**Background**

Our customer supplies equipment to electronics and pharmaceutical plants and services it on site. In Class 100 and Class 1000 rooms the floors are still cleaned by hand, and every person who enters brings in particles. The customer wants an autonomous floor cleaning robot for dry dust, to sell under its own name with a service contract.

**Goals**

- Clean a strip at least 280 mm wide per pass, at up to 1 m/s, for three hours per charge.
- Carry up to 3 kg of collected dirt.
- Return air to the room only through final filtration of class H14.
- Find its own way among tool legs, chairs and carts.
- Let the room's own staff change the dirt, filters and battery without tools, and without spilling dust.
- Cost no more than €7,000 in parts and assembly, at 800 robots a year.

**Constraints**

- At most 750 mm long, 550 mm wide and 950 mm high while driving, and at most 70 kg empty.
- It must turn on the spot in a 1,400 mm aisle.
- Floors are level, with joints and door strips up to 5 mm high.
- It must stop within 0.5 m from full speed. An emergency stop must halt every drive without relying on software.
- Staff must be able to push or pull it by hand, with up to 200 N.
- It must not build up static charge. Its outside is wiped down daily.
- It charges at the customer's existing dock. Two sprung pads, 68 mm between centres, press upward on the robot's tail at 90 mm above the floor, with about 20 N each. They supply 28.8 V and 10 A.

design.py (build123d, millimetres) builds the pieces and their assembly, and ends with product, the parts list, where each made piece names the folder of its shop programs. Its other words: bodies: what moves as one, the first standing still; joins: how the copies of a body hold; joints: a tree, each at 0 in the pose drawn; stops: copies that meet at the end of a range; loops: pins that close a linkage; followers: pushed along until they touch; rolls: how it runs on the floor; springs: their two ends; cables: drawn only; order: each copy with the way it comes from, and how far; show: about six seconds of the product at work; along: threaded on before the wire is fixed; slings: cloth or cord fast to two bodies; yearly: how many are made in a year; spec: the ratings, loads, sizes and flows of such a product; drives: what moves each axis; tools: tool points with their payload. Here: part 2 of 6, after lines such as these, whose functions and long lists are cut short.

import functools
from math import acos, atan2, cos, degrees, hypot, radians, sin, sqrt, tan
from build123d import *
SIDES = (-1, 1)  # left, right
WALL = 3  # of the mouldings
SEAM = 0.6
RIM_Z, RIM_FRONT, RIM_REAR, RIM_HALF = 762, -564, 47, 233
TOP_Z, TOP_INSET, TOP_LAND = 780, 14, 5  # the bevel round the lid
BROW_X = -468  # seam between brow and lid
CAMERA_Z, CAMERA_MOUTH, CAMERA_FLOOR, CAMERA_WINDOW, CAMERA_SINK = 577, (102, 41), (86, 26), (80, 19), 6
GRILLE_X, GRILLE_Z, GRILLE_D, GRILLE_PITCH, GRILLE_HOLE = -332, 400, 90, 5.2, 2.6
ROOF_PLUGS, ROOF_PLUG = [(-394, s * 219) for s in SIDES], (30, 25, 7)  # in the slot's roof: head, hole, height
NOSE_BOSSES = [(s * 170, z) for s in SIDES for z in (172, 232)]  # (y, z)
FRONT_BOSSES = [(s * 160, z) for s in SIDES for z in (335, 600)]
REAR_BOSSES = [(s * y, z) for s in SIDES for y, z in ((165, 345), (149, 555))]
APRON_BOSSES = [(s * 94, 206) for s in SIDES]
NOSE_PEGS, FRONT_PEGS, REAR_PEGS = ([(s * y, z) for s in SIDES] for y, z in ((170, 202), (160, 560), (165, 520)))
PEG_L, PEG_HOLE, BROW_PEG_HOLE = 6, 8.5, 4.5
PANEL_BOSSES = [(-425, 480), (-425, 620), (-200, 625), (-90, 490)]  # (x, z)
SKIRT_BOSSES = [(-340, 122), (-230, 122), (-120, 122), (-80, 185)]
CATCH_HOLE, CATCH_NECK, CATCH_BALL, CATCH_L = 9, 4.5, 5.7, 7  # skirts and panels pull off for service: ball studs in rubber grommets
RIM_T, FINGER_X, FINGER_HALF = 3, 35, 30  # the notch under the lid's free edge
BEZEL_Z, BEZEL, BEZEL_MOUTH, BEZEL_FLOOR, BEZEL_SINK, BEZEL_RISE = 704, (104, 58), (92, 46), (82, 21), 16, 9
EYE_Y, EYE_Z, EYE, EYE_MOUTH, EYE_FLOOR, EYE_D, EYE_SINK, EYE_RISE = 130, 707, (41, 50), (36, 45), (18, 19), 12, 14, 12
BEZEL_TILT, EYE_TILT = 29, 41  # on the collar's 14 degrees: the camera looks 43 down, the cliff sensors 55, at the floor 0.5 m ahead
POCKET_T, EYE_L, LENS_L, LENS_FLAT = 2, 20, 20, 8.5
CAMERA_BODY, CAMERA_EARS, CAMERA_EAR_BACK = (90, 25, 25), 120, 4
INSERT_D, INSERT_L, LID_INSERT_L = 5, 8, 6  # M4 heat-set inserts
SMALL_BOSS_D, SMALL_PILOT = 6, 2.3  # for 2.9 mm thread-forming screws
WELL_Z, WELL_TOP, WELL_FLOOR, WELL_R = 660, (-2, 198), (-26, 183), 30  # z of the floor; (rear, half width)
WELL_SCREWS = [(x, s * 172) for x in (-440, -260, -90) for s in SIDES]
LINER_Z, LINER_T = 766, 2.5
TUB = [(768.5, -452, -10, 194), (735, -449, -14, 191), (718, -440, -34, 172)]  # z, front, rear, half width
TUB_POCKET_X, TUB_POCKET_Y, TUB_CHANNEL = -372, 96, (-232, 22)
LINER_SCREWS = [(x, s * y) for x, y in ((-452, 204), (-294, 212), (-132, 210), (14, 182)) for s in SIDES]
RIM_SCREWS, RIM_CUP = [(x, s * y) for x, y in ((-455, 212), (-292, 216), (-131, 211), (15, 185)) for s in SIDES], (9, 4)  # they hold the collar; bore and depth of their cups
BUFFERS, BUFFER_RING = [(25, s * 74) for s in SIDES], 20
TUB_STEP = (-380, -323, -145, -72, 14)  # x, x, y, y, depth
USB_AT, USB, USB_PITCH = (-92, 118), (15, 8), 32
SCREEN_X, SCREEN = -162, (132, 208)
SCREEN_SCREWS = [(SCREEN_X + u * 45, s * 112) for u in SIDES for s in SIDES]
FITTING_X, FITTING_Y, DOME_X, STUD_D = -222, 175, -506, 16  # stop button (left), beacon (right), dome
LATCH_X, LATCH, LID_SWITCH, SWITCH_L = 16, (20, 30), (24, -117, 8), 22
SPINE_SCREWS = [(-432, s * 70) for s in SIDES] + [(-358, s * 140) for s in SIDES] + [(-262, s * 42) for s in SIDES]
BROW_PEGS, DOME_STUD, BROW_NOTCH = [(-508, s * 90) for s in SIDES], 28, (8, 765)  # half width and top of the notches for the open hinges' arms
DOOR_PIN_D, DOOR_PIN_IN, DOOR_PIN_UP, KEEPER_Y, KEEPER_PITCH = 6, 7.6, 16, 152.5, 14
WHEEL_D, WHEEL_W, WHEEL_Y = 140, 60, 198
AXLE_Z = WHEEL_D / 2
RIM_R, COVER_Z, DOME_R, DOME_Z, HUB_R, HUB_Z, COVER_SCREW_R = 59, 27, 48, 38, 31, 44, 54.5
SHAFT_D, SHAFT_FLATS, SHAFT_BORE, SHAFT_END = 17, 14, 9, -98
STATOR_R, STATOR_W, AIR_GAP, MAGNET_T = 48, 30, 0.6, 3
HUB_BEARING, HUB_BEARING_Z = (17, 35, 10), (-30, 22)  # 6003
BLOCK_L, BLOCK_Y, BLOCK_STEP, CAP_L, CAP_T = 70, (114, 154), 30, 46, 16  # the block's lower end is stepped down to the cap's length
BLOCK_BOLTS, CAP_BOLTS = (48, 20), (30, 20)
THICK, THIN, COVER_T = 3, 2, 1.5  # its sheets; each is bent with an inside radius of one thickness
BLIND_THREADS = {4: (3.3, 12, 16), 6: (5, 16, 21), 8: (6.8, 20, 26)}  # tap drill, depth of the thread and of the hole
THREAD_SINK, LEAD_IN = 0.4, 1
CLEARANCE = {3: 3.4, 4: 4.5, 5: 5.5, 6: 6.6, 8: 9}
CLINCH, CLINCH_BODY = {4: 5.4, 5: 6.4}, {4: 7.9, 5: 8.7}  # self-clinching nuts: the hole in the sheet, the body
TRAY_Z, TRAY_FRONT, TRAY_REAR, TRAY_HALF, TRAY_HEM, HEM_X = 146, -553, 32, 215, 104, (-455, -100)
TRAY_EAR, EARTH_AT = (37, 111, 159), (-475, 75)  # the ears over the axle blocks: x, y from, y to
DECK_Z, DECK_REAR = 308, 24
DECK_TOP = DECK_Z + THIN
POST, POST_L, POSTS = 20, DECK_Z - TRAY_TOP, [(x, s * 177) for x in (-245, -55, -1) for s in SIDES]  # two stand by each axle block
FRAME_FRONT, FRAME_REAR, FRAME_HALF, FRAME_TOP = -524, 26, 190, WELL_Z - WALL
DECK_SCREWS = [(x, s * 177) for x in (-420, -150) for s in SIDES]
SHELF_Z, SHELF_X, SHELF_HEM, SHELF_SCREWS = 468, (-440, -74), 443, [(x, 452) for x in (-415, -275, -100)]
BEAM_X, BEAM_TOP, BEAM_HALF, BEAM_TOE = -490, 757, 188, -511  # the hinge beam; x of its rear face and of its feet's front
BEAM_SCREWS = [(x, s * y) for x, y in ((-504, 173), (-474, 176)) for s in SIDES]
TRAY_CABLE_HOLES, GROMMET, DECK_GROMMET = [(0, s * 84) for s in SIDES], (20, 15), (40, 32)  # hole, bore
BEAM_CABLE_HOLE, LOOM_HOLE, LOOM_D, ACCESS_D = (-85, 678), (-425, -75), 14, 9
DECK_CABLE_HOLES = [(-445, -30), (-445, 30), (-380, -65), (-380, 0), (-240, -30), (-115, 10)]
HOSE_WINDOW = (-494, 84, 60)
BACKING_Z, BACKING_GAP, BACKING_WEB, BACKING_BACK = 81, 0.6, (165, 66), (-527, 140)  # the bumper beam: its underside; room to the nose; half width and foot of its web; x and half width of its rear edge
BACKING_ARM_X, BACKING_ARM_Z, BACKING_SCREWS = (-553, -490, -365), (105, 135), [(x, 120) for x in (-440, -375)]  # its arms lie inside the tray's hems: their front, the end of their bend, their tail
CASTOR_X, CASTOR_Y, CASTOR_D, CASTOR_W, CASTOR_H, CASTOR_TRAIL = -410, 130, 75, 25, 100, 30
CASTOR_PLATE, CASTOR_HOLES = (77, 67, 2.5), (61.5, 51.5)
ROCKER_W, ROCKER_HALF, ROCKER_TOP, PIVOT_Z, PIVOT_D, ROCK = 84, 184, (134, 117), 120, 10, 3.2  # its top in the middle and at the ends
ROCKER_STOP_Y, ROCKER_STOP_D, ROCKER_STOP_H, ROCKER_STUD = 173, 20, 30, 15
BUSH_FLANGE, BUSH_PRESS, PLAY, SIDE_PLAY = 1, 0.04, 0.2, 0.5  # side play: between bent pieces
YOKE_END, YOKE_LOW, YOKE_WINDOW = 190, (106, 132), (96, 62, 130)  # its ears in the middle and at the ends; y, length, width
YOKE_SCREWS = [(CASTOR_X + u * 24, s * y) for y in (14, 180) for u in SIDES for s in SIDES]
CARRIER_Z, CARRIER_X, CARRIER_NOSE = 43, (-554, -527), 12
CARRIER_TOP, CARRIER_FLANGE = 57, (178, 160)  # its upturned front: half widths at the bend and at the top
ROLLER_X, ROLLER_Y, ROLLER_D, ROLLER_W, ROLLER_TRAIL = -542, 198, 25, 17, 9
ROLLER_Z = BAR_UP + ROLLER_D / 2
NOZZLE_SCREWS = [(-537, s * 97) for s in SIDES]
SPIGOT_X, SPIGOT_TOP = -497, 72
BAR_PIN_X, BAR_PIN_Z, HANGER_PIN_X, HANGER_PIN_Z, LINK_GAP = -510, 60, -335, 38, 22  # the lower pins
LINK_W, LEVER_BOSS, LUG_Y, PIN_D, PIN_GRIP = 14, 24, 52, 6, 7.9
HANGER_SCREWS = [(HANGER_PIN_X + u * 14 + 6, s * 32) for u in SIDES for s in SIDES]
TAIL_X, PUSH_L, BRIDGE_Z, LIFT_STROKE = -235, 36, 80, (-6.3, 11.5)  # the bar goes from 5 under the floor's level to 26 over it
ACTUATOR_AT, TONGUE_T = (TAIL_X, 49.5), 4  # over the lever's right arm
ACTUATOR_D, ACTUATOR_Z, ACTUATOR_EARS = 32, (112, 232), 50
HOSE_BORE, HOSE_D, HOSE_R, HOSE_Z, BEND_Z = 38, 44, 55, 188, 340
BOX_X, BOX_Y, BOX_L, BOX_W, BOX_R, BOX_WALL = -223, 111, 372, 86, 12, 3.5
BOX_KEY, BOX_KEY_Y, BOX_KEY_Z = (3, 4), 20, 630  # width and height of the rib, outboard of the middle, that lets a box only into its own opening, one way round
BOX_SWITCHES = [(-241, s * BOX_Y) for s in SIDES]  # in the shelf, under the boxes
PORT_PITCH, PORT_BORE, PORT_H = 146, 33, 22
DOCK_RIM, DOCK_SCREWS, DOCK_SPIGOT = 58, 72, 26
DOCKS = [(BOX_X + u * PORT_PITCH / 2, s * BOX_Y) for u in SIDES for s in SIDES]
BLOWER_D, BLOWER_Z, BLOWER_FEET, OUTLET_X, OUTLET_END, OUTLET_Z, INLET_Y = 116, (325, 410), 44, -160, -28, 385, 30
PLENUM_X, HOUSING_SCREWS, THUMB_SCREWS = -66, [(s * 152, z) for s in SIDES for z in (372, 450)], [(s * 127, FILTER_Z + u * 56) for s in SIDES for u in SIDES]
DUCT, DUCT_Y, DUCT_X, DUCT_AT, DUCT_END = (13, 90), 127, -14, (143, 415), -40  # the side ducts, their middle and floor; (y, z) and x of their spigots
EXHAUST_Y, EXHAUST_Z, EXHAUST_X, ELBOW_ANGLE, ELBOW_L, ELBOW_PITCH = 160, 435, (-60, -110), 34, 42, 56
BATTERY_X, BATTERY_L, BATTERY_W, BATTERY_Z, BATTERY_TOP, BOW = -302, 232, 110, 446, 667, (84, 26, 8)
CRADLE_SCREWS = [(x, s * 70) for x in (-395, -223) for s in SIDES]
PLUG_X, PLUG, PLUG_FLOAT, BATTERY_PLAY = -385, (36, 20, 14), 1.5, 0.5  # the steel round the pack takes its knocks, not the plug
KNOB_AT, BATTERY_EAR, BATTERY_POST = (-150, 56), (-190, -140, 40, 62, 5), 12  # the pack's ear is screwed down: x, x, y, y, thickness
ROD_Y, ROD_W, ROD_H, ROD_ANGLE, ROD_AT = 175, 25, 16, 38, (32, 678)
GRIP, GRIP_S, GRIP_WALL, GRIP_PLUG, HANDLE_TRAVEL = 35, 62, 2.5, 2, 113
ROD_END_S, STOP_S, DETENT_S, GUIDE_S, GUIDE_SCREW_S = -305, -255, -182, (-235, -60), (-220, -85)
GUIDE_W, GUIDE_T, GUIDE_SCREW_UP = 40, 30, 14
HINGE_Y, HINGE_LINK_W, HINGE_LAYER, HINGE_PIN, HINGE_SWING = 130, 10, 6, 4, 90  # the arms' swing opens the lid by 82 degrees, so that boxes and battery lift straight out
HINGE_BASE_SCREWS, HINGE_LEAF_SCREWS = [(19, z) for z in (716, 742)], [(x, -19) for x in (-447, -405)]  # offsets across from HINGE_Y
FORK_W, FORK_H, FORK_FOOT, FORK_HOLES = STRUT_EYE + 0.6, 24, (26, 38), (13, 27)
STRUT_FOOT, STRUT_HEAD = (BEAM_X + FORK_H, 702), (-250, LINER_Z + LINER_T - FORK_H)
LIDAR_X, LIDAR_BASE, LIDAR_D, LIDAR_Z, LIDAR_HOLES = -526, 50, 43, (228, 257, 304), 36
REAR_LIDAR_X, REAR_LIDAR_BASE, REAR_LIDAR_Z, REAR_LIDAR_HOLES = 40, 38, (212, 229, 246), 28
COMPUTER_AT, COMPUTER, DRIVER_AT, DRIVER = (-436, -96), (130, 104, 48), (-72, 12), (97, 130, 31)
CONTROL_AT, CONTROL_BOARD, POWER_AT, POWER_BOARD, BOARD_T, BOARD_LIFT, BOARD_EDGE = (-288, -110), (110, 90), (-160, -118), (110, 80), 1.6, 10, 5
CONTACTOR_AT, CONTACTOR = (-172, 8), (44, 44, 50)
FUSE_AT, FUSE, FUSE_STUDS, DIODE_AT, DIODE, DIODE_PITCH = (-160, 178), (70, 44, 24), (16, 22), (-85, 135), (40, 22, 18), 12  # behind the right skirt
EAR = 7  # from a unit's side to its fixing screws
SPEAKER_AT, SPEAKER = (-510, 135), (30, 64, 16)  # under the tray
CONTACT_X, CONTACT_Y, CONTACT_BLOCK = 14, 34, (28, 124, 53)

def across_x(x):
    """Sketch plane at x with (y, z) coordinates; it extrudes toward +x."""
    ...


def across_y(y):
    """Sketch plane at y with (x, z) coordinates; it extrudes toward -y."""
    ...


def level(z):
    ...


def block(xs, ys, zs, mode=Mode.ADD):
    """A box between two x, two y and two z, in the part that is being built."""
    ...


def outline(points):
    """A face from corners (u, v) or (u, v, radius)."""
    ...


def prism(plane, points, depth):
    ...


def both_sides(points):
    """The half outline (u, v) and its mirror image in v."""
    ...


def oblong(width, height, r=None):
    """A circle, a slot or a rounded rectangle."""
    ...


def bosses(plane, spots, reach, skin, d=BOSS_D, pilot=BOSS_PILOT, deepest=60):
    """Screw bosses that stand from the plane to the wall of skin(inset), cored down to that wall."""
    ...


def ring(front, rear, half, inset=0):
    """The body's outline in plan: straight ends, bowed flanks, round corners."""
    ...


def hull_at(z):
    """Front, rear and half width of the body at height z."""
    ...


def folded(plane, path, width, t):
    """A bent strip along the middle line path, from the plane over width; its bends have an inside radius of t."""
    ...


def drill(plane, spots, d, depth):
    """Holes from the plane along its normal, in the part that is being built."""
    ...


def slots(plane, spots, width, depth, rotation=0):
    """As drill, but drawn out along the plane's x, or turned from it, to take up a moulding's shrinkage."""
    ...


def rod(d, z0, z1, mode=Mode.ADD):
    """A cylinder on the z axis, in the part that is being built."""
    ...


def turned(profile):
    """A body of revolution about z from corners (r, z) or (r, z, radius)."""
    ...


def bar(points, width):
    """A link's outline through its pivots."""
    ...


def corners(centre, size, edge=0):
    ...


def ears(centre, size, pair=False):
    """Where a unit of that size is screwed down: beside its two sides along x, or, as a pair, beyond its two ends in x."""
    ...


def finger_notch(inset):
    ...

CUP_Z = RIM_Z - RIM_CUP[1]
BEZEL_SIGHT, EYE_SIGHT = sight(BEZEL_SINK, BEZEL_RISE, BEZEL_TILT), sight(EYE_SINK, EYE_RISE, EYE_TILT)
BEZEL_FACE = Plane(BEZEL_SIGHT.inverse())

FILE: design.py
def funnel(face, mouth, seat, floor, inset):
    """A pocket from its mouth on the face to its tilted floor, grown by inset."""
    with BuildPart() as part:
        loft([plane * oblong(size[0] + 2.3 * inset, size[1] + 2.8 * inset) for plane, size in ((face, mouth), (seat.offset(-inset), floor))], ruled=True)
    return part.part


def camera_pocket(inset):
    return funnel(BEZEL_FACE, BEZEL_MOUTH, Plane.XY, BEZEL_FLOOR, inset)


def eye_pocket(inset):
    return funnel(Plane.XY, EYE_MOUTH, Plane(EYE_SIGHT), EYE_FLOOR, inset)


def make_camera_bezel():
    """It is built and drawn along the camera's axis; so its upper rim falls back toward the face"""
    back, slant = BEZEL_FACE.offset(-WALL - 0.2), tan(radians(BEZEL_TILT))
    ease, ears = (WALL + 0.2) * slant / 2 + 0.1, [(s * CAMERA_EARS / 2, 0) for s in SIDES]
    with BuildPart() as posts:
        with Locations(level(-POCKET_T - CAMERA_EAR_BACK)), Locations(*ears):
            Cone(SMALL_BOSS_D / 2, SMALL_BOSS_D / 2 + 0.3, 30, align=(Align.CENTER, Align.CENTER, Align.MIN))
            Cone(SMALL_PILOT / 2 + 0.1, SMALL_PILOT / 2 - 0.08, 17, align=(Align.CENTER, Align.CENTER, Align.MIN), mode=Mode.SUBTRACT)
        split(bisect_by=back.offset(-1), keep=Keep.BOTTOM)
    with BuildPart() as bezel:
        add(camera_pocket(POCKET_T))
        loft([back * oblong(BEZEL[0] - 0.2, BEZEL[1] - 0.2), BEZEL_FACE * Pos(0, -ease) * oblong(BEZEL[0] - 0.2 - 2 * ease, BEZEL[1] - 0.2 - 2 * ease)], ruled=True)
        extrude(back * oblong(CAMERA_EARS + 12, BEZEL[1] + 6, 8), POCKET_T * hypot(1, slant), dir=(0, 0, -1))  # glued behind the collar's wall
        add(posts.solids())
        add(camera_pocket(0), mode=Mode.SUBTRACT)
        extrude(oblong(*CAMERA_WINDOW), -POCKET_T, mode=Mode.SUBTRACT)
    return bezel.part


def eye_bore():
    """It runs along the mould's pull, and is long enough for the tilted barrel at both faces of the floor."""
    tilt, r = radians(EYE_TILT), EYE_D / 2 + 0.15
    with BuildPart() as bore:
        with BuildSketch(), Locations((0, EYE_RISE + POCKET_T * sin(tilt) / 2)):
            Ellipse(r, r * cos(tilt) + POCKET_T * sin(tilt) / 2)
        extrude(amount=-2 * EYE_SINK)
    return bore.part


def make_eye_bezel():
    with BuildPart() as bezel:
        add(eye_pocket(POCKET_T))
        split(bisect_by=level(-WALL - 0.2), keep=Keep.BOTTOM)
        extrude(oblong(EYE[0] - 0.2, EYE[1] - 0.2), -WALL - 0.2)
        extrude(level(-WALL - 0.2) * oblong(EYE[0] + 5, EYE[1] + 5), -1.5)
        add([eye_pocket(0), eye_bore()], mode=Mode.SUBTRACT)
    return bezel.part


@functools.cache
def well_room(inset):
    """The well's hollow, grown by inset; it is open at the front, where the hinge beam closes it."""
    with BuildPart() as room:
        for z in (WELL_Z - inset, RIM_Z + 10):
            rear, half = (f + (t - f) * (z - WELL_Z) / (RIM_Z - WELL_Z) + inset * 1.02 for f, t in zip(WELL_FLOOR, WELL_TOP))
            with BuildSketch(level(z)):
                add(outline(both_sides([(-620, half), (rear, half, WELL_R + inset)])))
        loft(ruled=True)
    return room.part


def make_well():
    with BuildPart() as well:
        extrude(level(RIM_Z - RIM_T) * ring(RIM_FRONT, RIM_REAR, RIM_HALF, 0.5), RIM_T)
        add(finger_notch(0), mode=Mode.SUBTRACT)
        with BuildSketch(level(RIM_Z - RIM_T)):  # lip that centres the collar
            add(ring(RIM_FRONT, RIM_REAR, RIM_HALF, 6.8))
            add(ring(RIM_FRONT, RIM_REAR, RIM_HALF, 8.8), mode=Mode.SUBTRACT)
            with Locations((RIM_REAR, 0)):
                Rectangle(60, 2 * FINGER_HALF + 30, mode=Mode.SUBTRACT)
        extrude(amount=-2.5)
        with Locations(*[(x, y, RIM_Z) for x, y in RIM_SCREWS]):
            Cone(RIM_CUP[0] / 2 + POCKET_T - 0.1, RIM_CUP[0] / 2 + POCKET_T, RIM_CUP[1] + POCKET_T, align=(Align.CENTER, Align.CENTER, Align.MAX))
            Cone(RIM_CUP[0] / 2 - 0.1, RIM_CUP[0] / 2, RIM_CUP[1], align=(Align.CENTER, Align.CENTER, Align.MAX), mode=Mode.SUBTRACT)
        drill(level(CUP_Z), RIM_SCREWS, CLEARANCE[4], -POCKET_T)
        add(well_room(WALL))
        split(bisect_by=level(RIM_Z), keep=Keep.BOTTOM)
        add(well_room(0), mode=Mode.SUBTRACT)
        split(bisect_by=across_x(BROW_X + 2))
        with BuildSketch(level(WELL_Z)):
            with Locations(*[(BOX_X, s * BOX_Y) for s in SIDES]):
                RectangleRounded(BOX_L + 2, BOX_W + 2, 13)
            with Locations(*[(BOX_X - BOX_L / 2, s * (BOX_Y + BOX_KEY_Y)) for s in SIDES]):  # for the boxes' keys
                RectangleRounded(2 * BOX_KEY[1] + 2, BOX_KEY[0] + 2, 1)
            with Locations((BATTERY_X, 0)):
                RectangleRounded(BATTERY_L + 2, BATTERY_W + 2, 7)
            with Locations(*WELL_SCREWS, KNOB_AT):
                Circle(2.4)
        extrude(amount=-WALL, mode=Mode.SUBTRACT)
        with BuildSketch(level(RIM_Z)):
            with Locations((LATCH_X, 0)):
                Rectangle(*LATCH)
            with Locations(LID_SWITCH[:2]):
                Circle(LID_SWITCH[2] / 2 + 0.15)
        extrude(amount=-RIM_T, mode=Mode.SUBTRACT)
    return well.part


@functools.cache
def crown(inset):
    """Lid and brow as one body: an upright land, a bevel and the flat top."""
    bevel = atan2(TOP_INSET, TOP_Z - RIM_Z - TOP_LAND)
    rings = [(RIM_Z - 12, inset - 0.25), (RIM_Z + TOP_LAND - inset * tan(bevel / 2), inset), (TOP_Z - inset, TOP_INSET + inset * tan((radians(90) - bevel) / 2))]
    with BuildPart() as part:
        loft([level(z) * ring(RIM_FRONT, RIM_REAR, RIM_HALF, step) for z, step in rings], ruled=True)
    return part.part


@functools.cache
def lid_skin(inset):
    with BuildPart() as skin:
        add(crown(inset))
        split(bisect_by=Plane((BROW_X + SEAM + inset, 0, RIM_Z), (0, 1, 0), (1, 0, -0.02)))
    return skin.part


@functools.cache
def brow_skin(inset):
    with BuildPart() as skin:
        add(crown(inset))
        split(bisect_by=Plane((BROW_X - SEAM - inset, 0, RIM_Z), (0, 1, 0), (-1, 0, -0.02)))
    return skin.part


LINER_TOP = LINER_Z + LINER_T
SPINE_TOP = LINER_TOP + THICK


def make_lid():
    with BuildPart() as lid:
        add(lid_skin(0))
        add(lid_skin(WALL), mode=Mode.SUBTRACT)
        split(bisect_by=level(RIM_Z + SEAM))
        add(bosses(level(LINER_TOP), LINER_SCREWS + STRIKER_SCREWS, 12, lid_skin, SMALL_BOSS_D, SMALL_PILOT))
        add(bosses(level(LINER_TOP), SCREEN_SCREWS, 12, lid_skin, SMALL_BOSS_D, SMALL_PILOT))
        add(bosses(level(SPINE_TOP), SPINE_SCREWS, 12, lid_skin, 2 * INSERT_D - 0.5, INSERT_D - 0.5))
        drill(level(SPINE_TOP), SPINE_SCREWS, INSERT_D, LID_INSERT_L)
        with BuildSketch(level(TOP_Z)):
            with Locations((SCREEN_X, 0)):
                RectangleRounded(SCREEN[0] + SEAM, SCREEN[1] + SEAM, 2)
            with Locations(*[(FITTING_X, s * FITTING_Y) for s in SIDES]):
                Circle(STUD_D / 2 + 0.15)
        extrude(amount=-WALL, mode=Mode.SUBTRACT)
    return lid.part


def brow_notches():
    half, top = BROW_NOTCH
    return [prism(across_x(BROW_X - 2 * WALL), [(s * HINGE_Y + y, z) for z, y in both_sides([(RIM_Z - RIM_T, half + 1), (top, half)])], 2 * WALL) for s in SIDES]


def make_brow():
    with BuildPart() as brow:
        add(brow_skin(0))
        add(brow_skin(WALL), mode=Mode.SUBTRACT)
        split(bisect_by=level(RIM_Z - RIM_T))
        add(brow_notches(), mode=Mode.SUBTRACT)
        for x, y in BROW_PEGS:  # they stand in the hinge beam
            add(Pos(x, y) * turned([(0, BEAM_TOP - 6), (1.3, BEAM_TOP - 6), (2.1, BEAM_TOP - 4), (2.4, TOP_Z - WALL), (0, TOP_Z - WALL)]))
        with Locations((DOME_X, 0, BEAM_TOP)):  # the dome's stud draws this sleeve onto the beam
            Cone(STUD_D / 2 + 2.2, STUD_D / 2 + 2.5, TOP_Z - WALL - BEAM_TOP, align=(Align.CENTER, Align.CENTER, Align.MIN))
            Cone(STUD_D / 2 + 0.15, STUD_D / 2 + 0.45, TOP_Z - BEAM_TOP, align=(Align.CENTER, Align.CENTER, Align.MIN), mode=Mode.SUBTRACT)
    return brow.part


@functools.cache
def tub(inset):
    """The deep part of the lid's liner, with pockets for the hinges and a channel for the gas spring."""
    (channel_x, channel_y), pocket_x, pocket_y = TUB_CHANNEL, TUB_POCKET_X + inset, TUB_POCKET_Y - inset
    with BuildPart() as part:
        for k, (z, front, rear, half) in enumerate(TUB):
            ease = 0.7 * k
            with BuildSketch(level(z + inset * (0.01, 0.4, 1)[k])):
                add(outline(both_sides([(channel_x + inset + ease, channel_y + inset + ease, 3 + inset), (front + inset, channel_y + inset + ease, 6 - inset), (front + inset, pocket_y - ease, 6 - inset),
                                        (pocket_x + ease, pocket_y - ease, 8 + inset), (pocket_x + ease, half - inset, 8 - inset), (rear - inset, half - inset, 22 - inset)])))
        loft(ruled=True)
        x0, x1, y0, y1, depth = TUB_STEP
        with BuildSketch(level(TUB[-1][0] + depth + inset)):
            with Locations(((x0 + x1) / 2, (y0 + y1) / 2)):
                RectangleRounded(x1 - x0 + 2 * inset, y1 - y0 + 2 * inset, 4 + inset)
        extrude(amount=-depth - 1, taper=-3, mode=Mode.SUBTRACT)
    return part.part


USB_SCREWS = [(USB_AT[0] + u * USB_PITCH / 2, USB_AT[1]) for u in SIDES]


def make_liner():
    with BuildPart() as liner:
        with BuildSketch(level(LINER_Z)):
            add(ring(RIM_FRONT, RIM_REAR, RIM_HALF, WALL + 3.2))
            with Locations((BROW_X + WALL + 2, 0)):
                Rectangle(300, 600, align=(Align.MAX, Align.CENTER), mode=Mode.SUBTRACT)
            for s in SIDES:  # windows for the hinges
                add(outline([(-500, s * (TUB_POCKET_Y + 6)), (TUB_POCKET_X - 6, s * (TUB_POCKET_Y + 6), 5), (TUB_POCKET_X - 6, s * 165, 5), (-500, s * 165)]), mode=Mode.SUBTRACT)
            with Locations((STRUT_HEAD[0], 0)):
                RectangleRounded(FORK_FOOT[0] + 2, FORK_FOOT[1] + 2, 1.5, mode=Mode.SUBTRACT)
            with Locations(*LINER_SCREWS, *STRIKER_SCREWS):
                Circle(1.7, mode=Mode.SUBTRACT)
        extrude(amount=LINER_T)
        add(tub(0))
        add(tub(LINER_T), mode=Mode.SUBTRACT)
        extrude(tub(LINER_T).faces().sort_by(Axis.Z)[-1], 1, mode=Mode.SUBTRACT)
        with BuildSketch(level(TUB[-1][0])):
            with Locations(LOOM_HOLE):
                Circle(GROMMET[0] / 2)
            with Locations(USB_AT):
                RectangleRounded(*USB, 1)
            with Locations(*USB_SCREWS):
                Circle(CLEARANCE[3] / 2)
        extrude(amount=LINER_T, mode=Mode.SUBTRACT)
        with BuildSketch(level(LINER_Z)):  # rings round the buffers' seats
            with Locations(*BUFFERS):
                Circle(BUFFER_RING / 2)
                Circle(BUFFER_RING / 2 - 1.5, mode=Mode.SUBTRACT)
        extrude(amount=-0.6)
    return liner.part


# ==== Frame

def make_base_tray():
    t, middle = THICK, TRAY_Z + THICK / 2
    front, rear, half = TRAY_FRONT + t / 2, TRAY_REAR - t / 2, TRAY_HALF - t / 2
    with BuildPart() as tray:
        with BuildSketch(level(TRAY_Z)):
            edge, (tip, inner, outer) = TRAY_REAR - 2 * t, TRAY_EAR
            add(outline(both_sides([(TRAY_FRONT + 2 * t, TRAY_HALF - 2 * t, 12), (edge, TRAY_HALF - 2 * t, 12), (edge, outer, 3), (tip, outer, 5), (tip, inner, 5), (edge, inner)])))
            with Locations((HOSE_WINDOW[0], 0)):
                RectangleRounded(*HOSE_WINDOW[1:], 14, mode=Mode.SUBTRACT)
            with Locations(ACTUATOR_AT):
                Circle(ACTUATOR_D / 2 + 0.5, mode=Mode.SUBTRACT)
            with Locations(*TRAY_CABLE_HOLES):
                Circle(GROMMET[0] / 2, mode=Mode.SUBTRACT)
        extrude(amount=t)
        for s in SIDES:  # tabs for the nose and the apron, flanges for the skirts
            add(folded(across_y(s * NOSE_BOSSES[-1][0] + 19), [(front + 12, middle), (front, middle), (front, NOSE_BOSSES[-1][1] + 12)], 38, t))
            add(folded(across_y(s * APRON_BOSSES[-1][0] + 14), [(rear - 12, middle), (rear, middle), (rear, APRON_BOSSES[-1][1] + 10)], 28, t))
            add(folded(across_x(HEM_X[0]), [(s * (half - 12), middle), (s * half, middle), (s * half, TRAY_HEM)], HEM_X[1] - HEM_X[0], t))
            add(folded(across_x(SKIRT_BOSSES[-1][0] - 12), [(s * (half - 12), middle), (s * half, middle), (s * half, SKIRT_BOSSES[-1][1] + 12)], 24, t))
        add(folded(across_y(LIDAR_BASE / 2), [(front + 8, middle), (front, middle), (front, LIDAR_Z[0] - t / 2), (LIDAR_X + LIDAR_BASE / 2 + 2, LIDAR_Z[0] - t / 2)], LIDAR_BASE, t))
        add(folded(across_y(REAR_LIDAR_BASE / 2 + 2), [(rear - 8, middle), (rear, middle), (rear, REAR_LIDAR_Z[0] - t / 2), (REAR_LIDAR_X + REAR_LIDAR_BASE / 2, REAR_LIDAR_Z[0] - t / 2)], REAR_LIDAR_BASE + 4, t))
        for spots, d in ((NOSE_BOSSES, 4.5), (NOSE_PEGS, PEG_HOLE)):  # the left tab locates the nose, the right one lets it find its width
            drill(across_x(TRAY_FRONT), [(y, z) for y, z in spots if y < 0], d, t)
            slots(across_x(TRAY_FRONT), [(y, z) for y, z in spots if y > 0], d, t)
        drill(across_x(TRAY_REAR), APRON_BOSSES, 4.5, -t)
        for s in SIDES:
            drill(across_y(s * TRAY_HALF), SKIRT_BOSSES, CATCH_HOLE, s * t)
            drill(across_y(s * TRAY_HALF), BACKING_SCREWS, CLEARANCE[5], s * t)
        drill(level(LIDAR_Z[0]), LIDAR_SCREWS, 3.4, -t)
        drill(level(REAR_LIDAR_Z[0]), REAR_LIDAR_SCREWS, 3.4, -t)
        for spots, d in ((BLOCK_SCREWS, 9), (POSTS + ROCKER_STOPS, 6.6), (YOKE_SCREWS + HANGER_SCREWS, 5.5), (UNIT_SCREWS + ACTUATOR_SCREWS + UNDER_SCREWS, CLINCH[4]), (BOARD_SCREWS, 3)):
            drill(level(TRAY_Z), spots, d, t)  # M3 is tapped
    return tray.part


LIDAR_SCREWS = corners((LIDAR_X + 4, 0), (LIDAR_HOLES - 12, LIDAR_HOLES))
REAR_LIDAR_SCREWS = [(REAR_LIDAR_X + 9, s * REAR_LIDAR_HOLES / 2) for s in SIDES]
BLOCK_SCREWS = [p for s in SIDES for p in corners((0, s * sum(BLOCK_Y) / 2), BLOCK_BOLTS)]

ROCKER_STOPS = [(CASTOR_X, s * ROCKER_STOP_Y) for s in SIDES]
UNIT_SCREWS = ears(COMPUTER_AT, COMPUTER) + ears(DRIVER_AT, DRIVER) + ears(CONTACTOR_AT, CONTACTOR, True) + ears(FUSE_AT, FUSE, True) + ears(DIODE_AT, DIODE, True)
ACTUATOR_SCREWS = [(TAIL_X, ACTUATOR_AT[1] + s * ACTUATOR_EARS / 2) for s in SIDES]
BOARD_SCREWS = corners(CONTROL_AT, CONTROL_BOARD, BOARD_EDGE) + corners(POWER_AT, POWER_BOARD, BOARD_EDGE)
CONTACT_BLOCK_SCREWS = [(CONTACT_X, s * 8) for s in SIDES]
BLOWER_AT = DOCKS[2]
BLOWER_MOUNTS = [(BLOWER_AT[0] + BLOWER_FEET * cos(radians(a)), BLOWER_AT[1] + BLOWER_FEET * sin(radians(a))) for a in (60, 180, 300)]
SPEAKER_SCREWS = [(SPEAKER_AT[0], SPEAKER_AT[1] + u * (SPEAKER[1] / 2 + EAR)) for u in SIDES]
UNDER_SCREWS = CONTACT_BLOCK_SCREWS + SPEAKER_SCREWS + [EARTH_AT]
ELBOW_WAY = (cos(radians(ELBOW_ANGLE)), 0, sin(radians(ELBOW_ANGLE)))
ELBOW_SCREWS = [(GRILLE_X - u * ELBOW_WAY[2] * ELBOW_PITCH / 2, GRILLE_Z + u * ELBOW_WAY[0] * ELBOW_PITCH / 2) for u in SIDES]


def make_bumper_beam():
    """It stands close behind the nose's hem, so that the safety edge switches at once, and leads a bump into the tray's hems."""
    t, (corner, knee, tail), (low, high), (web, foot) = THICK, BACKING_ARM_X, BACKING_ARM_Z, BACKING_WEB
    middle, root, y, edge = BACKING_Z + t / 2, BACKING_Z + 2 * t, TRAY_HALF - 1.5 * t, TRAY_HALF - 3 * t
    front = hull_at(middle)[0] + WALL + BACKING_GAP
    with BuildPart() as beam:
        with BuildSketch(level(BACKING_Z)):
            add(ring(*hull_at(middle), WALL + BACKING_GAP))
            add(outline(both_sides([(front + 2 * t, web), (front + 2 * t, web + t), (front - 1, web + t), (front - 1, edge), (knee, edge), (knee, edge - t), (*BACKING_BACK, 20)])), mode=Mode.INTERSECT)
        extrude(amount=t)
        add(folded(across_y(web), [(front + 3 * t, middle), (front + t / 2, middle), (front + t / 2, foot)], 2 * web, t))
        for s in SIDES:
            add(folded(across_x(corner), [(s * (edge - 1), middle), (s * y, middle), (s * y, root + 1)], knee - corner, t))
            add(prism(across_y(s * y + t / 2), [(corner, root), (knee, root), (knee, root + t), (HEM_X[0], low, 10), (tail, low, 5), (tail, high, 5), (knee, high, 20), (corner, low, 10)], t))
            drill(across_y(s * y + t / 2), BACKING_SCREWS, CLINCH[5], t)
    return beam.part


def square_post(side, length, d):
    with BuildPart() as post:
        Box(side, side, length, align=(Align.CENTER, Align.CENTER, Align.MIN))
        for end in (Plane.XY.reverse(), level(length)):  # tapped at both ends
            add(end * tapped_hole(d), mode=Mode.SUBTRACT)
    return post.part


def make_post():
    return square_post(POST, POST_L, 6)


def make_battery_post():
    return square_post(BATTERY_POST, FRAME_TOP - SHELF_Z, 4)


def tapped_hole(d):
    """A blind thread below z = 0, with its countersink and the drill's point."""
    core, thread, depth = BLIND_THREADS[d]
    return turned([(0, 0), (d / 2 + THREAD_SINK, 0), (d / 2, -THREAD_SINK), (d / 2, -thread), (core / 2, -thread), (core / 2, -depth), (0, -depth - 0.3 * core)])


def make_deck():
    with BuildPart() as deck:
        with BuildSketch(level(DECK_Z)):  # its front part is the roof of the lidar slot
            add(ring(*hull_at(DECK_TOP + 4), WALL + 1))
            with Locations((DECK_REAR, 0)):
                Rectangle(100, 600, align=(Align.MIN, Align.CENTER), mode=Mode.SUBTRACT)
            with Locations(*DECK_CABLE_HOLES):
                Circle(DECK_GROMMET[0] / 2, mode=Mode.SUBTRACT)
            with Locations(DOCKS[3]):
                Circle(HOSE_D / 2 + 3, mode=Mode.SUBTRACT)
            with Locations(*ROOF_PLUGS):
                Circle(ROOF_PLUG[1] / 2, mode=Mode.SUBTRACT)
        extrude(amount=THIN)
        drill(level(DECK_Z), POSTS, 6.6, THIN)
        drill(level(DECK_Z), DECK_SCREWS + BLOWER_MOUNTS, 4.5, THIN)
    return deck.part


def along_rod(s, up=0):
    """(x, z) of the place s along the handle's rods and up from their middle."""
    c, n = cos(radians(ROD_ANGLE)), sin(radians(ROD_ANGLE))
    return (ROD_AT[0] + s * c - up * n, ROD_AT[1] + s * n + up * c)


GUIDE_SCREWS = [along_rod(s, u * GUIDE_SCREW_UP) for s in GUIDE_SCREW_S for u in SIDES]


@functools.cache
def make_right_frame():
    t, y = THIN, FRAME_HALF - THIN / 2
    front, rear, low, high = FRAME_FRONT + 2 * t, FRAME_REAR - 2 * t, DECK_TOP + 2 * t, FRAME_TOP - 2 * t
    with BuildPart() as frame:
        with BuildSketch(across_y(FRAME_HALF)):
            add(outline([(front, low, 4), (rear, low, 4), (rear, 590), (rear - 14, high, 6), (front + 5, high, 3), (front, 625)]))
            for x0, x1, z0, z1 in ((-490, -392, 335, 432), (-250, -15, 335, 432), (-400, -225, 485, 630), (-500, -450, 475, 600)):  # windows for service
                with Locations(((x0 + x1) / 2, (z0 + z1) / 2)):
                    RectangleRounded(x1 - x0, z1 - z0, 15, mode=Mode.SUBTRACT)
            add(bar([along_rod(STOP_S + 0.5), along_rod(STOP_S + HANDLE_TRAVEL - 0.5)], 9.5), mode=Mode.SUBTRACT)
        extrude(amount=t)
        add(folded(across_x(front + 14), [(y, low + 8), (y, DECK_TOP + t / 2), (y - 19, DECK_TOP + t / 2)], rear - front - 22, t))
        add(folded(across_x(BEAM_TOE - 1), [(y, high - 8), (y, FRAME_TOP - t / 2), (y - 27, FRAME_TOP - t / 2)], SHELF_X[1] - BEAM_TOE + 1, t))
        add(folded(level(low + 8), [(front + 8, y), (FRAME_FRONT + t / 2, y), (FRAME_FRONT + t / 2, 148)], 292, t))
        add(folded(level(low + 8), [(rear - 8, y), (FRAME_REAR - t / 2, y), (FRAME_REAR - t / 2, 141)], 248, t))
        extrude(across_x(FRAME_REAR) * bar([(0, DUCT_AT[1]), DUCT_AT], HOSE_BORE + 4), -t, mode=Mode.SUBTRACT)  # for the filter housing's duct
        for spots, d in ((GUIDE_SCREWS + SHELF_SCREWS, 4.5), (PANEL_BOSSES, CATCH_HOLE), (ELBOW_SCREWS, CLINCH[4]), ([(GRILLE_X, GRILLE_Z)], PORT_BORE + 1)):
            drill(across_y(FRAME_HALF), spots, d, t)
        drill(across_x(FRAME_FRONT), FRONT_BOSSES, 4.5, t)
        drill(across_x(FRAME_FRONT), FRONT_PEGS, PEG_HOLE, t)
        drill(across_x(FRAME_REAR), REAR_BOSSES, 4.5, -t)
        drill(across_x(FRAME_REAR), REAR_PEGS, PEG_HOLE, -t)
        drill(across_x(FRAME_REAR), HOUSING_SCREWS, CLINCH[4], -t)
        drill(level(DECK_TOP), POSTS, 6.6, t)
        drill(level(DECK_TOP), DECK_SCREWS, CLINCH[4], t)
        drill(level(FRAME_TOP), WELL_SCREWS + BEAM_SCREWS, CLINCH[4], -t)
        drill(level(FRAME_TOP), POSTS[:2], ACCESS_D, -t)  # for the driver
    return frame.part


def make_left_frame():
    with BuildPart() as frame:
        add(mirror(make_right_frame(), Plane.XZ, mode=Mode.PRIVATE))
    return frame.part


DOCK_FIXINGS = [(x + u * DOCK_SCREWS / 2, y) for x, y in DOCKS for u in SIDES]


def make_shelf():
    t, y = THIN, FRAME_HALF - 1.5 * THIN
    with BuildPart() as shelf:
        add(folded(across_x(SHELF_X[0]), [(-y, SHELF_HEM), (-y, SHELF_Z - t / 2), (y, SHELF_Z - t / 2), (y, SHELF_HEM)], SHELF_X[1] - SHELF_X[0], t))
        with BuildSketch(level(SHELF_Z)):
            with Locations((BATTERY_X, 0)):
                RectangleRounded(BATTERY_L + 2 * BATTERY_PLAY, BATTERY_W + 2 * BATTERY_PLAY + 4 * t + 1, 2)
            with Locations(*DOCKS):
                Circle(HOSE_BORE / 2 + 0.5)
            with Locations((-125, 0)):
                RectangleRounded(60, 70, 12)
        extrude(amount=-t, mode=Mode.SUBTRACT)
        drill(level(SHELF_Z), DOCK_FIXINGS + CRADLE_SCREWS, CLINCH[4], -t)
        drill(level(SHELF_Z), [KNOB_AT], CLEARANCE[4], -t)
        drill(level(SHELF_Z), BOX_SWITCHES, LID_SWITCH[2] + 0.3, -t)
        drill(level(SHELF_Z), POSTS[:2], ACCESS_D, -t)  # for the driver
        for s in SIDES:
            drill(across_y(s * (y + t / 2)), SHELF_SCREWS, CLINCH[4], s * t)
    return shelf.part


PLUG_SCREWS = [(PLUG_X, s * (PLUG[0] / 2 + EAR)) for s in SIDES]


def make_battery_cradle():
    t, y = THIN, BATTERY_W / 2 + BATTERY_PLAY + THIN / 2
    with BuildPart() as cradle:
        half = [(y, BATTERY_Z - t / 2), (y, SHELF_Z + t / 2), (y + 21, SHELF_Z + t / 2)]
        add(folded(across_x(BATTERY_X - BATTERY_L / 2 + 4), [(-u, v) for u, v in reversed(half)] + half, BATTERY_L - 24, t))
        with BuildSketch(level(BATTERY_Z)):
            with Locations((PLUG_X, 0)):
                RectangleRounded(PLUG[1] + 0.6, PLUG[0] + 0.6, 1)
        extrude(amount=-t, mode=Mode.SUBTRACT)
        drill(level(BATTERY_Z), PLUG_SCREWS, CLINCH[4], -t)
        drill(level(SHELF_Z), CRADLE_SCREWS, 4.5, t)
    return cradle.part


def hinge_spots(offsets, first):
    """Screw places of both hinges, from offsets across (given first or second)."""
    return [(s * HINGE_Y + p[0], p[1]) if first else (p[0], s * HINGE_Y + p[1]) for s in SIDES for p in offsets]


def make_hinge_beam():
    """Its cheeks stand on the side frames, and carry the open lid's moment into them."""
    t, x, y, z, half = THICK, BEAM_X - THICK / 2, BEAM_HALF - THICK / 2, FRAME_TOP + THICK / 2, BEAM_HALF - 2 * THICK
    root, low, high = BEAM_X - 2 * t, FRAME_TOP + 2 * t, HINGE_BASE_SCREWS[-1][1]
    with BuildPart() as beam:
        add(folded(across_y(half), [(BROW_X + 1, z), (x, z), (x, BEAM_TOP - 2 * t)], 2 * half, t))
        add(folded(across_y(105), [(x, BEAM_TOP - 12), (x, BEAM_TOP - t / 2), (x - 29, BEAM_TOP - t / 2)], 210, t))
        for s in SIDES:
            add(folded(level(low + t), [(x, s * (half - 8)), (x, s * y), (root - 1, s * y)], high - low - t, t))
            add(prism(across_y(s * y + t / 2), [(root - 1, low), (root - 1, high), (root - 7, high), (BEAM_TOE, low + 10), (BEAM_TOE, low)], t))
            add(folded(across_x(BEAM_TOE), [(s * y, low + 1), (s * y, z), (s * (half - 16), z)], root - 1 - BEAM_TOE, t))
        drill(level(BEAM_TOP), [(DOME_X, 0)], STUD_D, -t)  # M16 x 1
        slots(level(BEAM_TOP), BROW_PEGS, BROW_PEG_HOLE, -t, 90)  # the dome's stud centres the brow; its pegs only keep it from turning
        drill(level(FRAME_TOP), BEAM_SCREWS, 4.5, t)
        drill(across_x(BEAM_X), hinge_spots(HINGE_BASE_SCREWS, True), 4.5, -t)
        drill(across_x(BEAM_X), FOOT_SCREWS, CLINCH[4], -t)
        drill(across_x(BEAM_X), [BEAM_CABLE_HOLE], GROMMET[0], -t)  # way for the lid's loom
    return beam.part


FOOT_SCREWS, HEAD_SCREWS = corners((0, STRUT_FOOT[1]), FORK_HOLES[::-1]), corners((STRUT_HEAD[0], 0), FORK_HOLES)


def make_strut_bracket():
    """Two of these, back to back on z = 0, are the fork for an eye of the gas spring."""
    t, y, (length, width), top = THIN, FORK_W / 2 + THIN / 2, FORK_FOOT, FORK_H + 7
    with BuildPart() as bracket:
        add(folded(across_x(-length / 2), [(width / 2, t / 2), (y, t / 2), (y, top)], length, t))
        add(prism(across_y(width), [(u, z, *r) for z, u, *r in both_sides([(0, length / 2), (10, length / 2), (top, 6, 5)])], width), mode=Mode.INTERSECT)
        drill(Plane.XY, corners((0, 0), FORK_HOLES), 4.5, t)
        drill(across_y(FORK_W / 2), [(0, FORK_H)], PIN_D + 0.1, -t)
    return bracket.part


def make_lid_spine():
    with BuildPart() as spine:
        with BuildSketch(level(LINER_TOP)):
            add(outline(both_sides([(-457, 160, 6), (-345, 160, 8), (-325, 60, 20), (STRUT_HEAD[0] + 15, 54, 6)])))
            with Locations((-362, 0)):
                RectangleRounded(140, 76, 15, mode=Mode.SUBTRACT)
        extrude(amount=THICK)
        drill(level(LINER_TOP), SPINE_SCREWS, 4.5, THICK)
        drill(level(LINER_TOP), hinge_spots(HINGE_LEAF_SCREWS, False) + HEAD_SCREWS, CLINCH[4], THICK)
    return spine.part


def make_door_keeper():
    with BuildPart() as keeper:
        with BuildSketch():
            SlotCenterToCenter(KEEPER_PITCH, 9)
            with GridLocations(KEEPER_PITCH, 0, 2, 1):
                Circle(1.7, mode=Mode.SUBTRACT)
        extrude(amount=COVER_T)
    return keeper.part


# ==== Wheels; z runs outward along the axle from the middle of the tyre

SEAT_W, SEAT_DEPTH = SHAFT_D + 0.2, SHAFT_FLATS / 2 - 0.5  # block and cap stay 1 mm apart, so that they squeeze the flats
BLOCK_H = TRAY_Z - AXLE_Z - 0.5
BLOCK_W = BLOCK_Y[1] - BLOCK_Y[0]


def axle_seat():
    """The groove for the shaft's flats, with a lead-in on both brinks."""
    half = [(SEAT_W / 2, SEAT_DEPTH), (SEAT_W / 2, LEAD_IN), (SEAT_W / 2 + LEAD_IN, 0), (SEAT_W / 2, -LEAD_IN), (SEAT_W / 2, -SEAT_DEPTH)]
    return prism(across_y(BLOCK_W / 2), half + [(-u, -v) for u, v in half], BLOCK_W)


def make_axle_block():
    with BuildPart() as part:
        Box(CAP_L, BLOCK_W, BLOCK_STEP, align=(Align.CENTER, Align.CENTER, Align.MIN))
        with Locations((0, 0, BLOCK_STEP)):
            Box(BLOCK_L, BLOCK_W, BLOCK_H - BLOCK_STEP, align=(Align.CENTER, Align.CENTER, Align.MIN))
        add(axle_seat(), mode=Mode.SUBTRACT)
        with Locations(*[(u, v, BLOCK_H) for u, v in corners((0, 0), BLOCK_BOLTS)]):
            add(tapped_hole(8), mode=Mode.SUBTRACT)
        with Locations(Plane.XY.reverse()), Locations(*corners((0, 0), CAP_BOLTS)):
            add(tapped_hole(6), mode=Mode.SUBTRACT)
    return part.part


def make_axle_cap():
    with BuildPart() as cap:
        Box(CAP_L, BLOCK_W, CAP_T, align=(Align.CENTER, Align.CENTER, Align.MAX))
        add(axle_seat(), mode=Mode.SUBTRACT)
        drill(Plane.XY, corners((0, 0), CAP_BOLTS), CLEARANCE[6], -CAP_T)
    return cap.part


def make_hub_shaft():
    end = HUB_BEARING_Z[1] + HUB_BEARING[2]
    with BuildPart() as shaft:
        rod(SHAFT_D, SHAFT_END, end)
        chamfer(shaft.edges().filter_by(GeomType.CIRCLE), 0.8)
        rod(SHAFT_D + 4, HUB_BEARING_Z[0] + HUB_BEARING[2], HUB_BEARING_Z[1])
        rod(STATOR_R, -4, 4)  # the web that carries the stator
        rod(SHAFT_BORE, SHAFT_END, -6, Mode.SUBTRACT)
        for s in SIDES:
            block((-10, 10), (s * SHAFT_FLATS / 2, s * 10), (BLOCK_Y[0] - WHEEL_Y - 0.2, BLOCK_Y[1] - WHEEL_Y + 0.2), Mode.SUBTRACT)
    return shaft.part


def make_hub_stator():
    with BuildPart() as stator:
        with BuildSketch():
            Circle(STATOR_R)
            Circle(STATOR_R / 2, mode=Mode.SUBTRACT)
            with PolarLocations(STATOR_R - 3, 27):
                Rectangle(8, 2.5, mode=Mode.SUBTRACT)
        extrude(amount=STATOR_W / 2, both=True)
        add(turned([(STATOR_R / 2 + 6, -STATOR_W / 2 - 6, 3), (STATOR_R - 8, -STATOR_W / 2 - 6, 3), (STATOR_R - 8, STATOR_W / 2 + 6, 3), (STATOR_R / 2 + 6, STATOR_W / 2 + 6, 3)]))  # end windings
    return stator.part


def make_hub_encoder():
    with BuildPart() as encoder:
        rod(44, 13, 19)
        rod(SHAFT_D + 4, 13, 19, Mode.SUBTRACT)
    return encoder.part


def make_hub_rotor():
    magnets = STATOR_R + AIR_GAP
    with BuildPart() as rotor:
        rod(2 * RIM_R, -COVER_Z, COVER_Z)
        rod(2 * (magnets + MAGNET_T), -COVER_Z, COVER_Z, Mode.SUBTRACT)
        with BuildSketch():
            with PolarLocations(magnets + MAGNET_T / 2 + 0.1, 30):
                Rectangle(MAGNET_T + 0.2, 9)
        extrude(amount=STATOR_W / 2, both=True)
    return rotor.part


def hub_cover(seat):
    """A ribbed cover with its six screws; seat: where the bearing begins."""
    r, boss = HUB_BEARING[1] / 2, HUB_BEARING[1] / 2 + 4
    with BuildPart() as cover:
        add(turned([(0, HUB_Z), (HUB_R - 2, HUB_Z, 1.5), (HUB_R + 2, DOME_Z), (DOME_R - 3, DOME_Z - 1, 3), (DOME_R, COVER_Z + 4), (RIM_R, COVER_Z + 4, 1), (RIM_R, COVER_Z), (DOME_R - 2, COVER_Z),
                    (DOME_R - 6, DOME_Z - 4), (boss, DOME_Z - 3), (boss, seat), (r, seat), (r, seat + HUB_BEARING[2]), (r - 3, seat + HUB_BEARING[2]), (r - 3, HUB_Z - 6), (0, HUB_Z - 6)]))
        with PolarLocations(0, 6, 30):
            add(prism(across_y(1), [(HUB_R - 3, DOME_Z - 2), (DOME_R - 4, DOME_Z - 2), (DOME_R - 4, DOME_Z - 0.5), (HUB_R - 3, HUB_Z - 0.5)], 2))
        with Locations((0, 0, COVER_Z + 4)), PolarLocations(COVER_SCREW_R, 6, 30):
            Cone(3.2, 2.4, 2, align=(Align.CENTER, Align.CENTER, Align.MIN))
        with BuildSketch(level(COVER_Z + 6)):
            with PolarLocations(COVER_SCREW_R, 6, 30):
                RegularPolygon(1.4, 6)
        extrude(amount=-1.5, mode=Mode.SUBTRACT)
    return cover.part


def make_hub_outer_cover():
    with BuildPart() as cover:
        add(hub_cover(HUB_BEARING_Z[1]))
        with Locations((0, 0, HUB_Z)), PolarLocations(19, 3, 90):
            Hole(2, 4)
    return cover.part


def make_hub_inner_cover():
    with BuildPart() as cover:
        add(hub_cover(-HUB_BEARING_Z[0] - HUB_BEARING[2]), rotation=(180, 0, 0))
        rod(HUB_BEARING[1] - 6, -HUB_Z, 0, Mode.SUBTRACT)
        split(bisect_by=level(-HUB_Z + 4))
    return cover.part


def make_hub_seal():
    r = HUB_BEARING[1] / 2 - 3
    with BuildPart() as seal:
        add(turned([(r, -39), (r, -33), (r - 1.5, -33), (r - 1.5, -37.5), (SHAFT_D / 2 + 1.5, -37.5), (SHAFT_D / 2 + 1.2, -34), (SHAFT_D / 2 - 0.6, -34), (SHAFT_D / 2 + 0.3, -39)]))  # the lip presses on the shaft
    return seal.part


def make_hub_bearing_inner():
    with BuildPart() as inner:
        rod(22.8, 0, HUB_BEARING[2])
        rod(HUB_BEARING[0], 0, HUB_BEARING[2], Mode.SUBTRACT)
    return inner.part


def make_hub_bearing_outer():
    with BuildPart() as outer:
        rod(HUB_BEARING[1], 0, HUB_BEARING[2])
        rod(22.9, 0, HUB_BEARING[2], Mode.SUBTRACT)
    return outer.part


def make_tyre():
    with BuildPart() as tyre:
        add(turned([(RIM_R, -WHEEL_W / 2), (WHEEL_D / 2, -WHEEL_W / 2, 8), (WHEEL_D / 2, WHEEL_W / 2, 8), (RIM_R, WHEEL_W / 2)]))
    return tyre.part


# ==== Front castors and their beam

CASTOR_BOLTS = [p for s in SIDES for p in corners((CASTOR_X, s * CASTOR_Y), CASTOR_HOLES[::-1])]
YOKE_HALF = ROCKER_W / 2 + BUSH_FLANGE + SIDE_PLAY


def tapered(base, heights, half):
    """The outline of a flange that stands from z = base, and is deepest in the middle."""
    return prism(across_x(CASTOR_X - ROCKER_W), [(y, z, *r) for z, y, *r in both_sides([(base, half), (heights[1], half, 4), (heights[0], 24)])], 2 * ROCKER_W)


def make_rocking_beam():
    t, x, z = THICK, ROCKER_W / 2 - THICK / 2, CASTOR_H + THICK / 2
    with BuildPart() as beam:
        add(folded(across_y(ROCKER_HALF), [(CASTOR_X - x, ROCKER_TOP[0]), (CASTOR_X - x, z), (CASTOR_X + x, z), (CASTOR_X + x, ROCKER_TOP[0])], 2 * ROCKER_HALF, t))
        add(tapered(CASTOR_H, ROCKER_TOP, ROCKER_HALF), mode=Mode.INTERSECT)
        drill(level(CASTOR_H), CASTOR_BOLTS, 9, t)
        drill(across_x(CASTOR_X - ROCKER_W / 2), [(0, PIVOT_Z)], PIVOT_D + 2, ROCKER_W)  # reamed for the bushes
    return beam.part


def make_beam_yoke():
    """It spans the tray, and leads a knock on the castors out to the tray's hems."""
    t, x, z, (y, length, width) = THICK, YOKE_HALF + THICK / 2, TRAY_Z - THICK / 2, YOKE_WINDOW
    with BuildPart() as yoke:
        add(folded(across_y(YOKE_END), [(CASTOR_X - x, YOKE_LOW[0]), (CASTOR_X - x, z), (CASTOR_X + x, z), (CASTOR_X + x, YOKE_LOW[0])], 2 * YOKE_END, t))
        add(tapered(TRAY_Z, YOKE_LOW, YOKE_END), mode=Mode.INTERSECT)
        with BuildSketch(level(TRAY_Z)):
            with Locations(*[(CASTOR_X, s * y) for s in SIDES]):
                RectangleRounded(length, width, 6)
        extrude(amount=-t, mode=Mode.SUBTRACT)
        drill(level(TRAY_Z), YOKE_SCREWS, CLINCH[5], -t)
        drill(level(TRAY_Z), ROCKER_STOPS, CLEARANCE[6], -t)
        drill(across_x(CASTOR_X - x - t), [(0, PIVOT_Z)], PIVOT_D, 2 * (x + t))
    return yoke.part


def headed_pin(d, grip, groove, width, head):
    """A pin with its head on z = 0 and the groove for an E-clip (DIN 6799) under grip."""
    r, rim, end = (d - PIN_FIT) / 2, d / 2 + PIN_COLLAR, grip + width + PIN_TIP
    return turned([(0, head), (rim - PIN_EDGE, head), (rim, head - PIN_EDGE), (rim, 0), (r, 0), (r, -grip), (groove / 2, -grip), (groove / 2, -grip - width), (r, -grip - width),
                   (r, PIN_EDGE - end), (r - PIN_EDGE, -end), (0, -end)])


PIVOT_GRIP, STRUT_GRIP = 2 * (YOKE_HALF + THICK) + SIDE_PLAY, FORK_W + 2 * THIN + SIDE_PLAY
PIVOT_PIN, LINK_PIN, STRUT_PIN = (PIVOT_D, PIVOT_GRIP, 8, 1.1, 3), (PIN_D, PIN_GRIP, 5, 0.8, 2), (PIN_D, STRUT_GRIP, 5, 0.8, 2)
PIN_FIT, PIN_COLLAR, PIN_TIP, PIN_EDGE = 0.05, 2, 2, 0.5


def make_pivot_pin():
    with BuildPart() as pin:
        add(headed_pin(*PIVOT_PIN))
    return pin.part


def make_link_pin():
    with BuildPart() as pin:
        add(headed_pin(*LINK_PIN))
    return pin.part


def make_strut_pin():
    with BuildPart() as pin:
        add(headed_pin(*STRUT_PIN))
    return pin.part


def make_e_clip(groove, d, t):
    with BuildPart() as clip:
        rod(d, 0, t)
        rod(groove, 0, t, Mode.SUBTRACT)
        add(prism(Plane.XY, both_sides([(0, 0.42 * groove), (0.3 * groove, 0.42 * groove), (d / 2, 0.55 * groove)]), t), mode=Mode.SUBTRACT)
    return clip.part


def make_bush(bore, length, flange):
    r, outer, end, edge = bore / 2 + 0.015, bore / 2 + 1 + BUSH_PRESS / 2, BUSH_FLANGE - length, 0.3
    with BuildPart() as bush:
        add(turned([(r + edge, BUSH_FLANGE), (flange / 2, BUSH_FLANGE), (flange / 2, 0), (outer, 0), (outer, end + edge), (outer - edge, end), (r, end), (r, BUSH_FLANGE - edge)]))
    return bush.part


def make_rocker_stop():
    with BuildPart() as stop:
        add(turned([(0, -ROCKER_STOP_H), (ROCKER_STOP_D / 2, -ROCKER_STOP_H, 3), (ROCKER_STOP_D / 2, 0), (3, 0), (3, ROCKER_STUD), (0, ROCKER_STUD)]))
    return stop.part


def castor_fork(top, axle, trail, crown, gap, t, pin):
    """A pressed fork under its ball race, with the wheel's axle; the wheel trails toward -x."""
    with BuildPart() as fork:
        add(folded(across_x(-3 * trail - crown), [(-(gap + t) / 2, axle - 2 * pin), (-(gap + t) / 2, top - t / 2), ((gap + t) / 2, top - t / 2), ((gap + t) / 2, axle - 2 * pin)], 6 * trail + 2 * crown, t))
        with BuildSketch(Plane.XZ):
            with Locations((-trail, axle)):
                Circle(1.3 * pin)
            with Locations((0, top - 2 * t)):
                Rectangle(crown, 4 * t)
            make_hull()
        extrude(amount=gap, both=True, mode=Mode.INTERSECT)
        add(turned([(0, top), (crown / 2, top), (0.46 * crown, top + 1.8 * t), (0, top + 1.8 * t)]))
        rod(pin + 2.2, top - t, top + 2 * t, Mode.SUBTRACT)
        with Locations(Plane.XZ), Locations((-trail, axle)):
            Cylinder(pin / 2, gap + 2 * t + 2)
    return fork.part


def castor_wheel(d, width, axle, trail, gap, pin):
    with BuildPart() as wheel:
        half = [(pin / 2 + 0.1, gap / 2 - 0.2), (pin + 1, gap / 2 - 0.2), (pin + 1, 0.3 * width), (0.35 * d, 0.3 * width), (0.38 * d, width / 2), (d / 2, width / 2, 0.1 * d / 2 + 1)]
        add(Plane.XZ.shift_origin((-trail, 0, axle)) * turned(both_sides(half)))
    return wheel.part


def make_castor_plate():
    length, width, t = CASTOR_PLATE
    with BuildPart() as plate:
        extrude(oblong(width, length, 6), -t)
        drill(Plane.XY, corners((0, 0), CASTOR_HOLES[::-1]), 8.2, -t)
        add(turned([(0, -t), (18, -t), (23, -6.9), (5, -6.9), (5, -14.2), (7.5, -14.2), (5, -16.5), (0, -16.5)]))  # upper race and king pin
    return plate.part


def make_castor_fork():
    return castor_fork(-11.5, CASTOR_D / 2 - CASTOR_H, CASTOR_TRAIL, 50, 32, 2.5, 8)


def make_castor_wheel():
    return castor_wheel(CASTOR_D, CASTOR_W, CASTOR_D / 2 - CASTOR_H, CASTOR_TRAIL, 32, 8)


# ==== Floor bar and its lift

def make_roller_stem():
    with BuildPart() as stem:
        add(turned([(0, 8), (3, 8), (3, 0), (9, 0), (11, -2.2), (3, -2.2), (3, -6.7), (4.5, -6.7), (3, -8), (0, -8)]))
    return stem.part


def make_roller_fork():
    return castor_fork(-5, ROLLER_Z - CARRIER_Z, ROLLER_TRAIL, 25, ROLLER_W + 2, 1.5, 4)


def make_roller_wheel():
    return castor_wheel(ROLLER_D, ROLLER_W, ROLLER_Z - CARRIER_Z, ROLLER_TRAIL, ROLLER_W + 2, 4)


BAR_PINS = [(BAR_PIN_X, BAR_PIN_Z + k * LINK_GAP) for k in (0, 1)]
HANGER_PINS = [(HANGER_PIN_X, HANGER_PIN_Z + k * LINK_GAP) for k in (0, 1)]
PUSH_PINS = [(TAIL_X, HANGER_PINS[1][1] + k * PUSH_L) for k in (0, 1)]
LINK_Y = LUG_Y - SIDE_PLAY - BUSH_FLANGE  # the links' outer faces
LINK_L, LINK_SLOPE = hypot(HANGER_PIN_X - BAR_PIN_X, BAR_PIN_Z - HANGER_PIN_Z), degrees(atan2(BAR_PIN_Z - HANGER_PIN_Z, HANGER_PIN_X - BAR_PIN_X))

def make_carrier():
    t, (front, rear), z, y, knee = THICK, CARRIER_X, CARRIER_Z + THICK / 2, LUG_Y + THICK / 2, CARRIER_Z + 2 * THICK + 0.5
    with BuildPart() as carrier:
        with BuildSketch(level(CARRIER_Z)):
            tip = ROLLER_Y + CARRIER_NOSE
            add(outline(both_sides([(front, tip, CARRIER_NOSE - 1), (ROLLER_X + CARRIER_NOSE, tip, CARRIER_NOSE - 1), (rear, 120), (rear, LUG_Y - t, 2), (BAR_PIN_X + 17, LUG_Y - t, 3)])))
            with Locations((front, 0)):
                Rectangle(4 * t + 2, 2 * (CARRIER_FLANGE[0] + t), mode=Mode.SUBTRACT)
        extrude(amount=t)
        add(folded(across_y(CARRIER_FLANGE[0]), [(front + 3 * t, z), (front + t / 2, z), (front + t / 2, knee)], 2 * CARRIER_FLANGE[0], t))
        add(prism(across_x(front), [(u, v) for v, u in both_sides([(knee, CARRIER_FLANGE[0]), (CARRIER_TOP, CARRIER_FLANGE[1])])], t))
        add(folded(across_x(BAR_PIN_X - 12), [(-y, BAR_PINS[1][1] + 9), (-y, z), (y, z), (y, BAR_PINS[1][1] + 9)], 24, t))
        chamfer(carrier.edges().filter_by(Axis.Y).group_by(Axis.Z)[-1], 6)
        drill(level(CARRIER_Z), [(SPIGOT_X, 0)], HOSE_D + 4, t)
        drill(level(CARRIER_Z), [(ROLLER_X, s * ROLLER_Y) for s in SIDES], 6.6, t)
        drill(level(CARRIER_Z), NOZZLE_SCREWS, 4.5, t)
        drill(across_y(y + t), BAR_PINS, PIN_D + 0.1, 2 * (y + t))
    return carrier.part


def make_link_hanger():
    t, y, z = THICK, LUG_Y + THICK / 2, TRAY_Z - THICK / 2
    with BuildPart() as hanger:
        add(folded(across_x(HANGER_PIN_X - 18), [(-y, HANGER_PIN_Z - 10), (-y, z), (y, z), (y, HANGER_PIN_Z - 10)], 48, t))
        add(prism(across_y(70), [(HANGER_PIN_X + 10, 20), (HANGER_PIN_X + 40, 20), (HANGER_PIN_X + 40, 120), (HANGER_PIN_X + 30, 120)], 140), mode=Mode.SUBTRACT)
        drill(level(TRAY_Z), HANGER_SCREWS, CLINCH[5], -t)
        drill(across_y(y + t), HANGER_PINS, PIN_D + 0.1, 2 * (y + t))
    return hanger.part
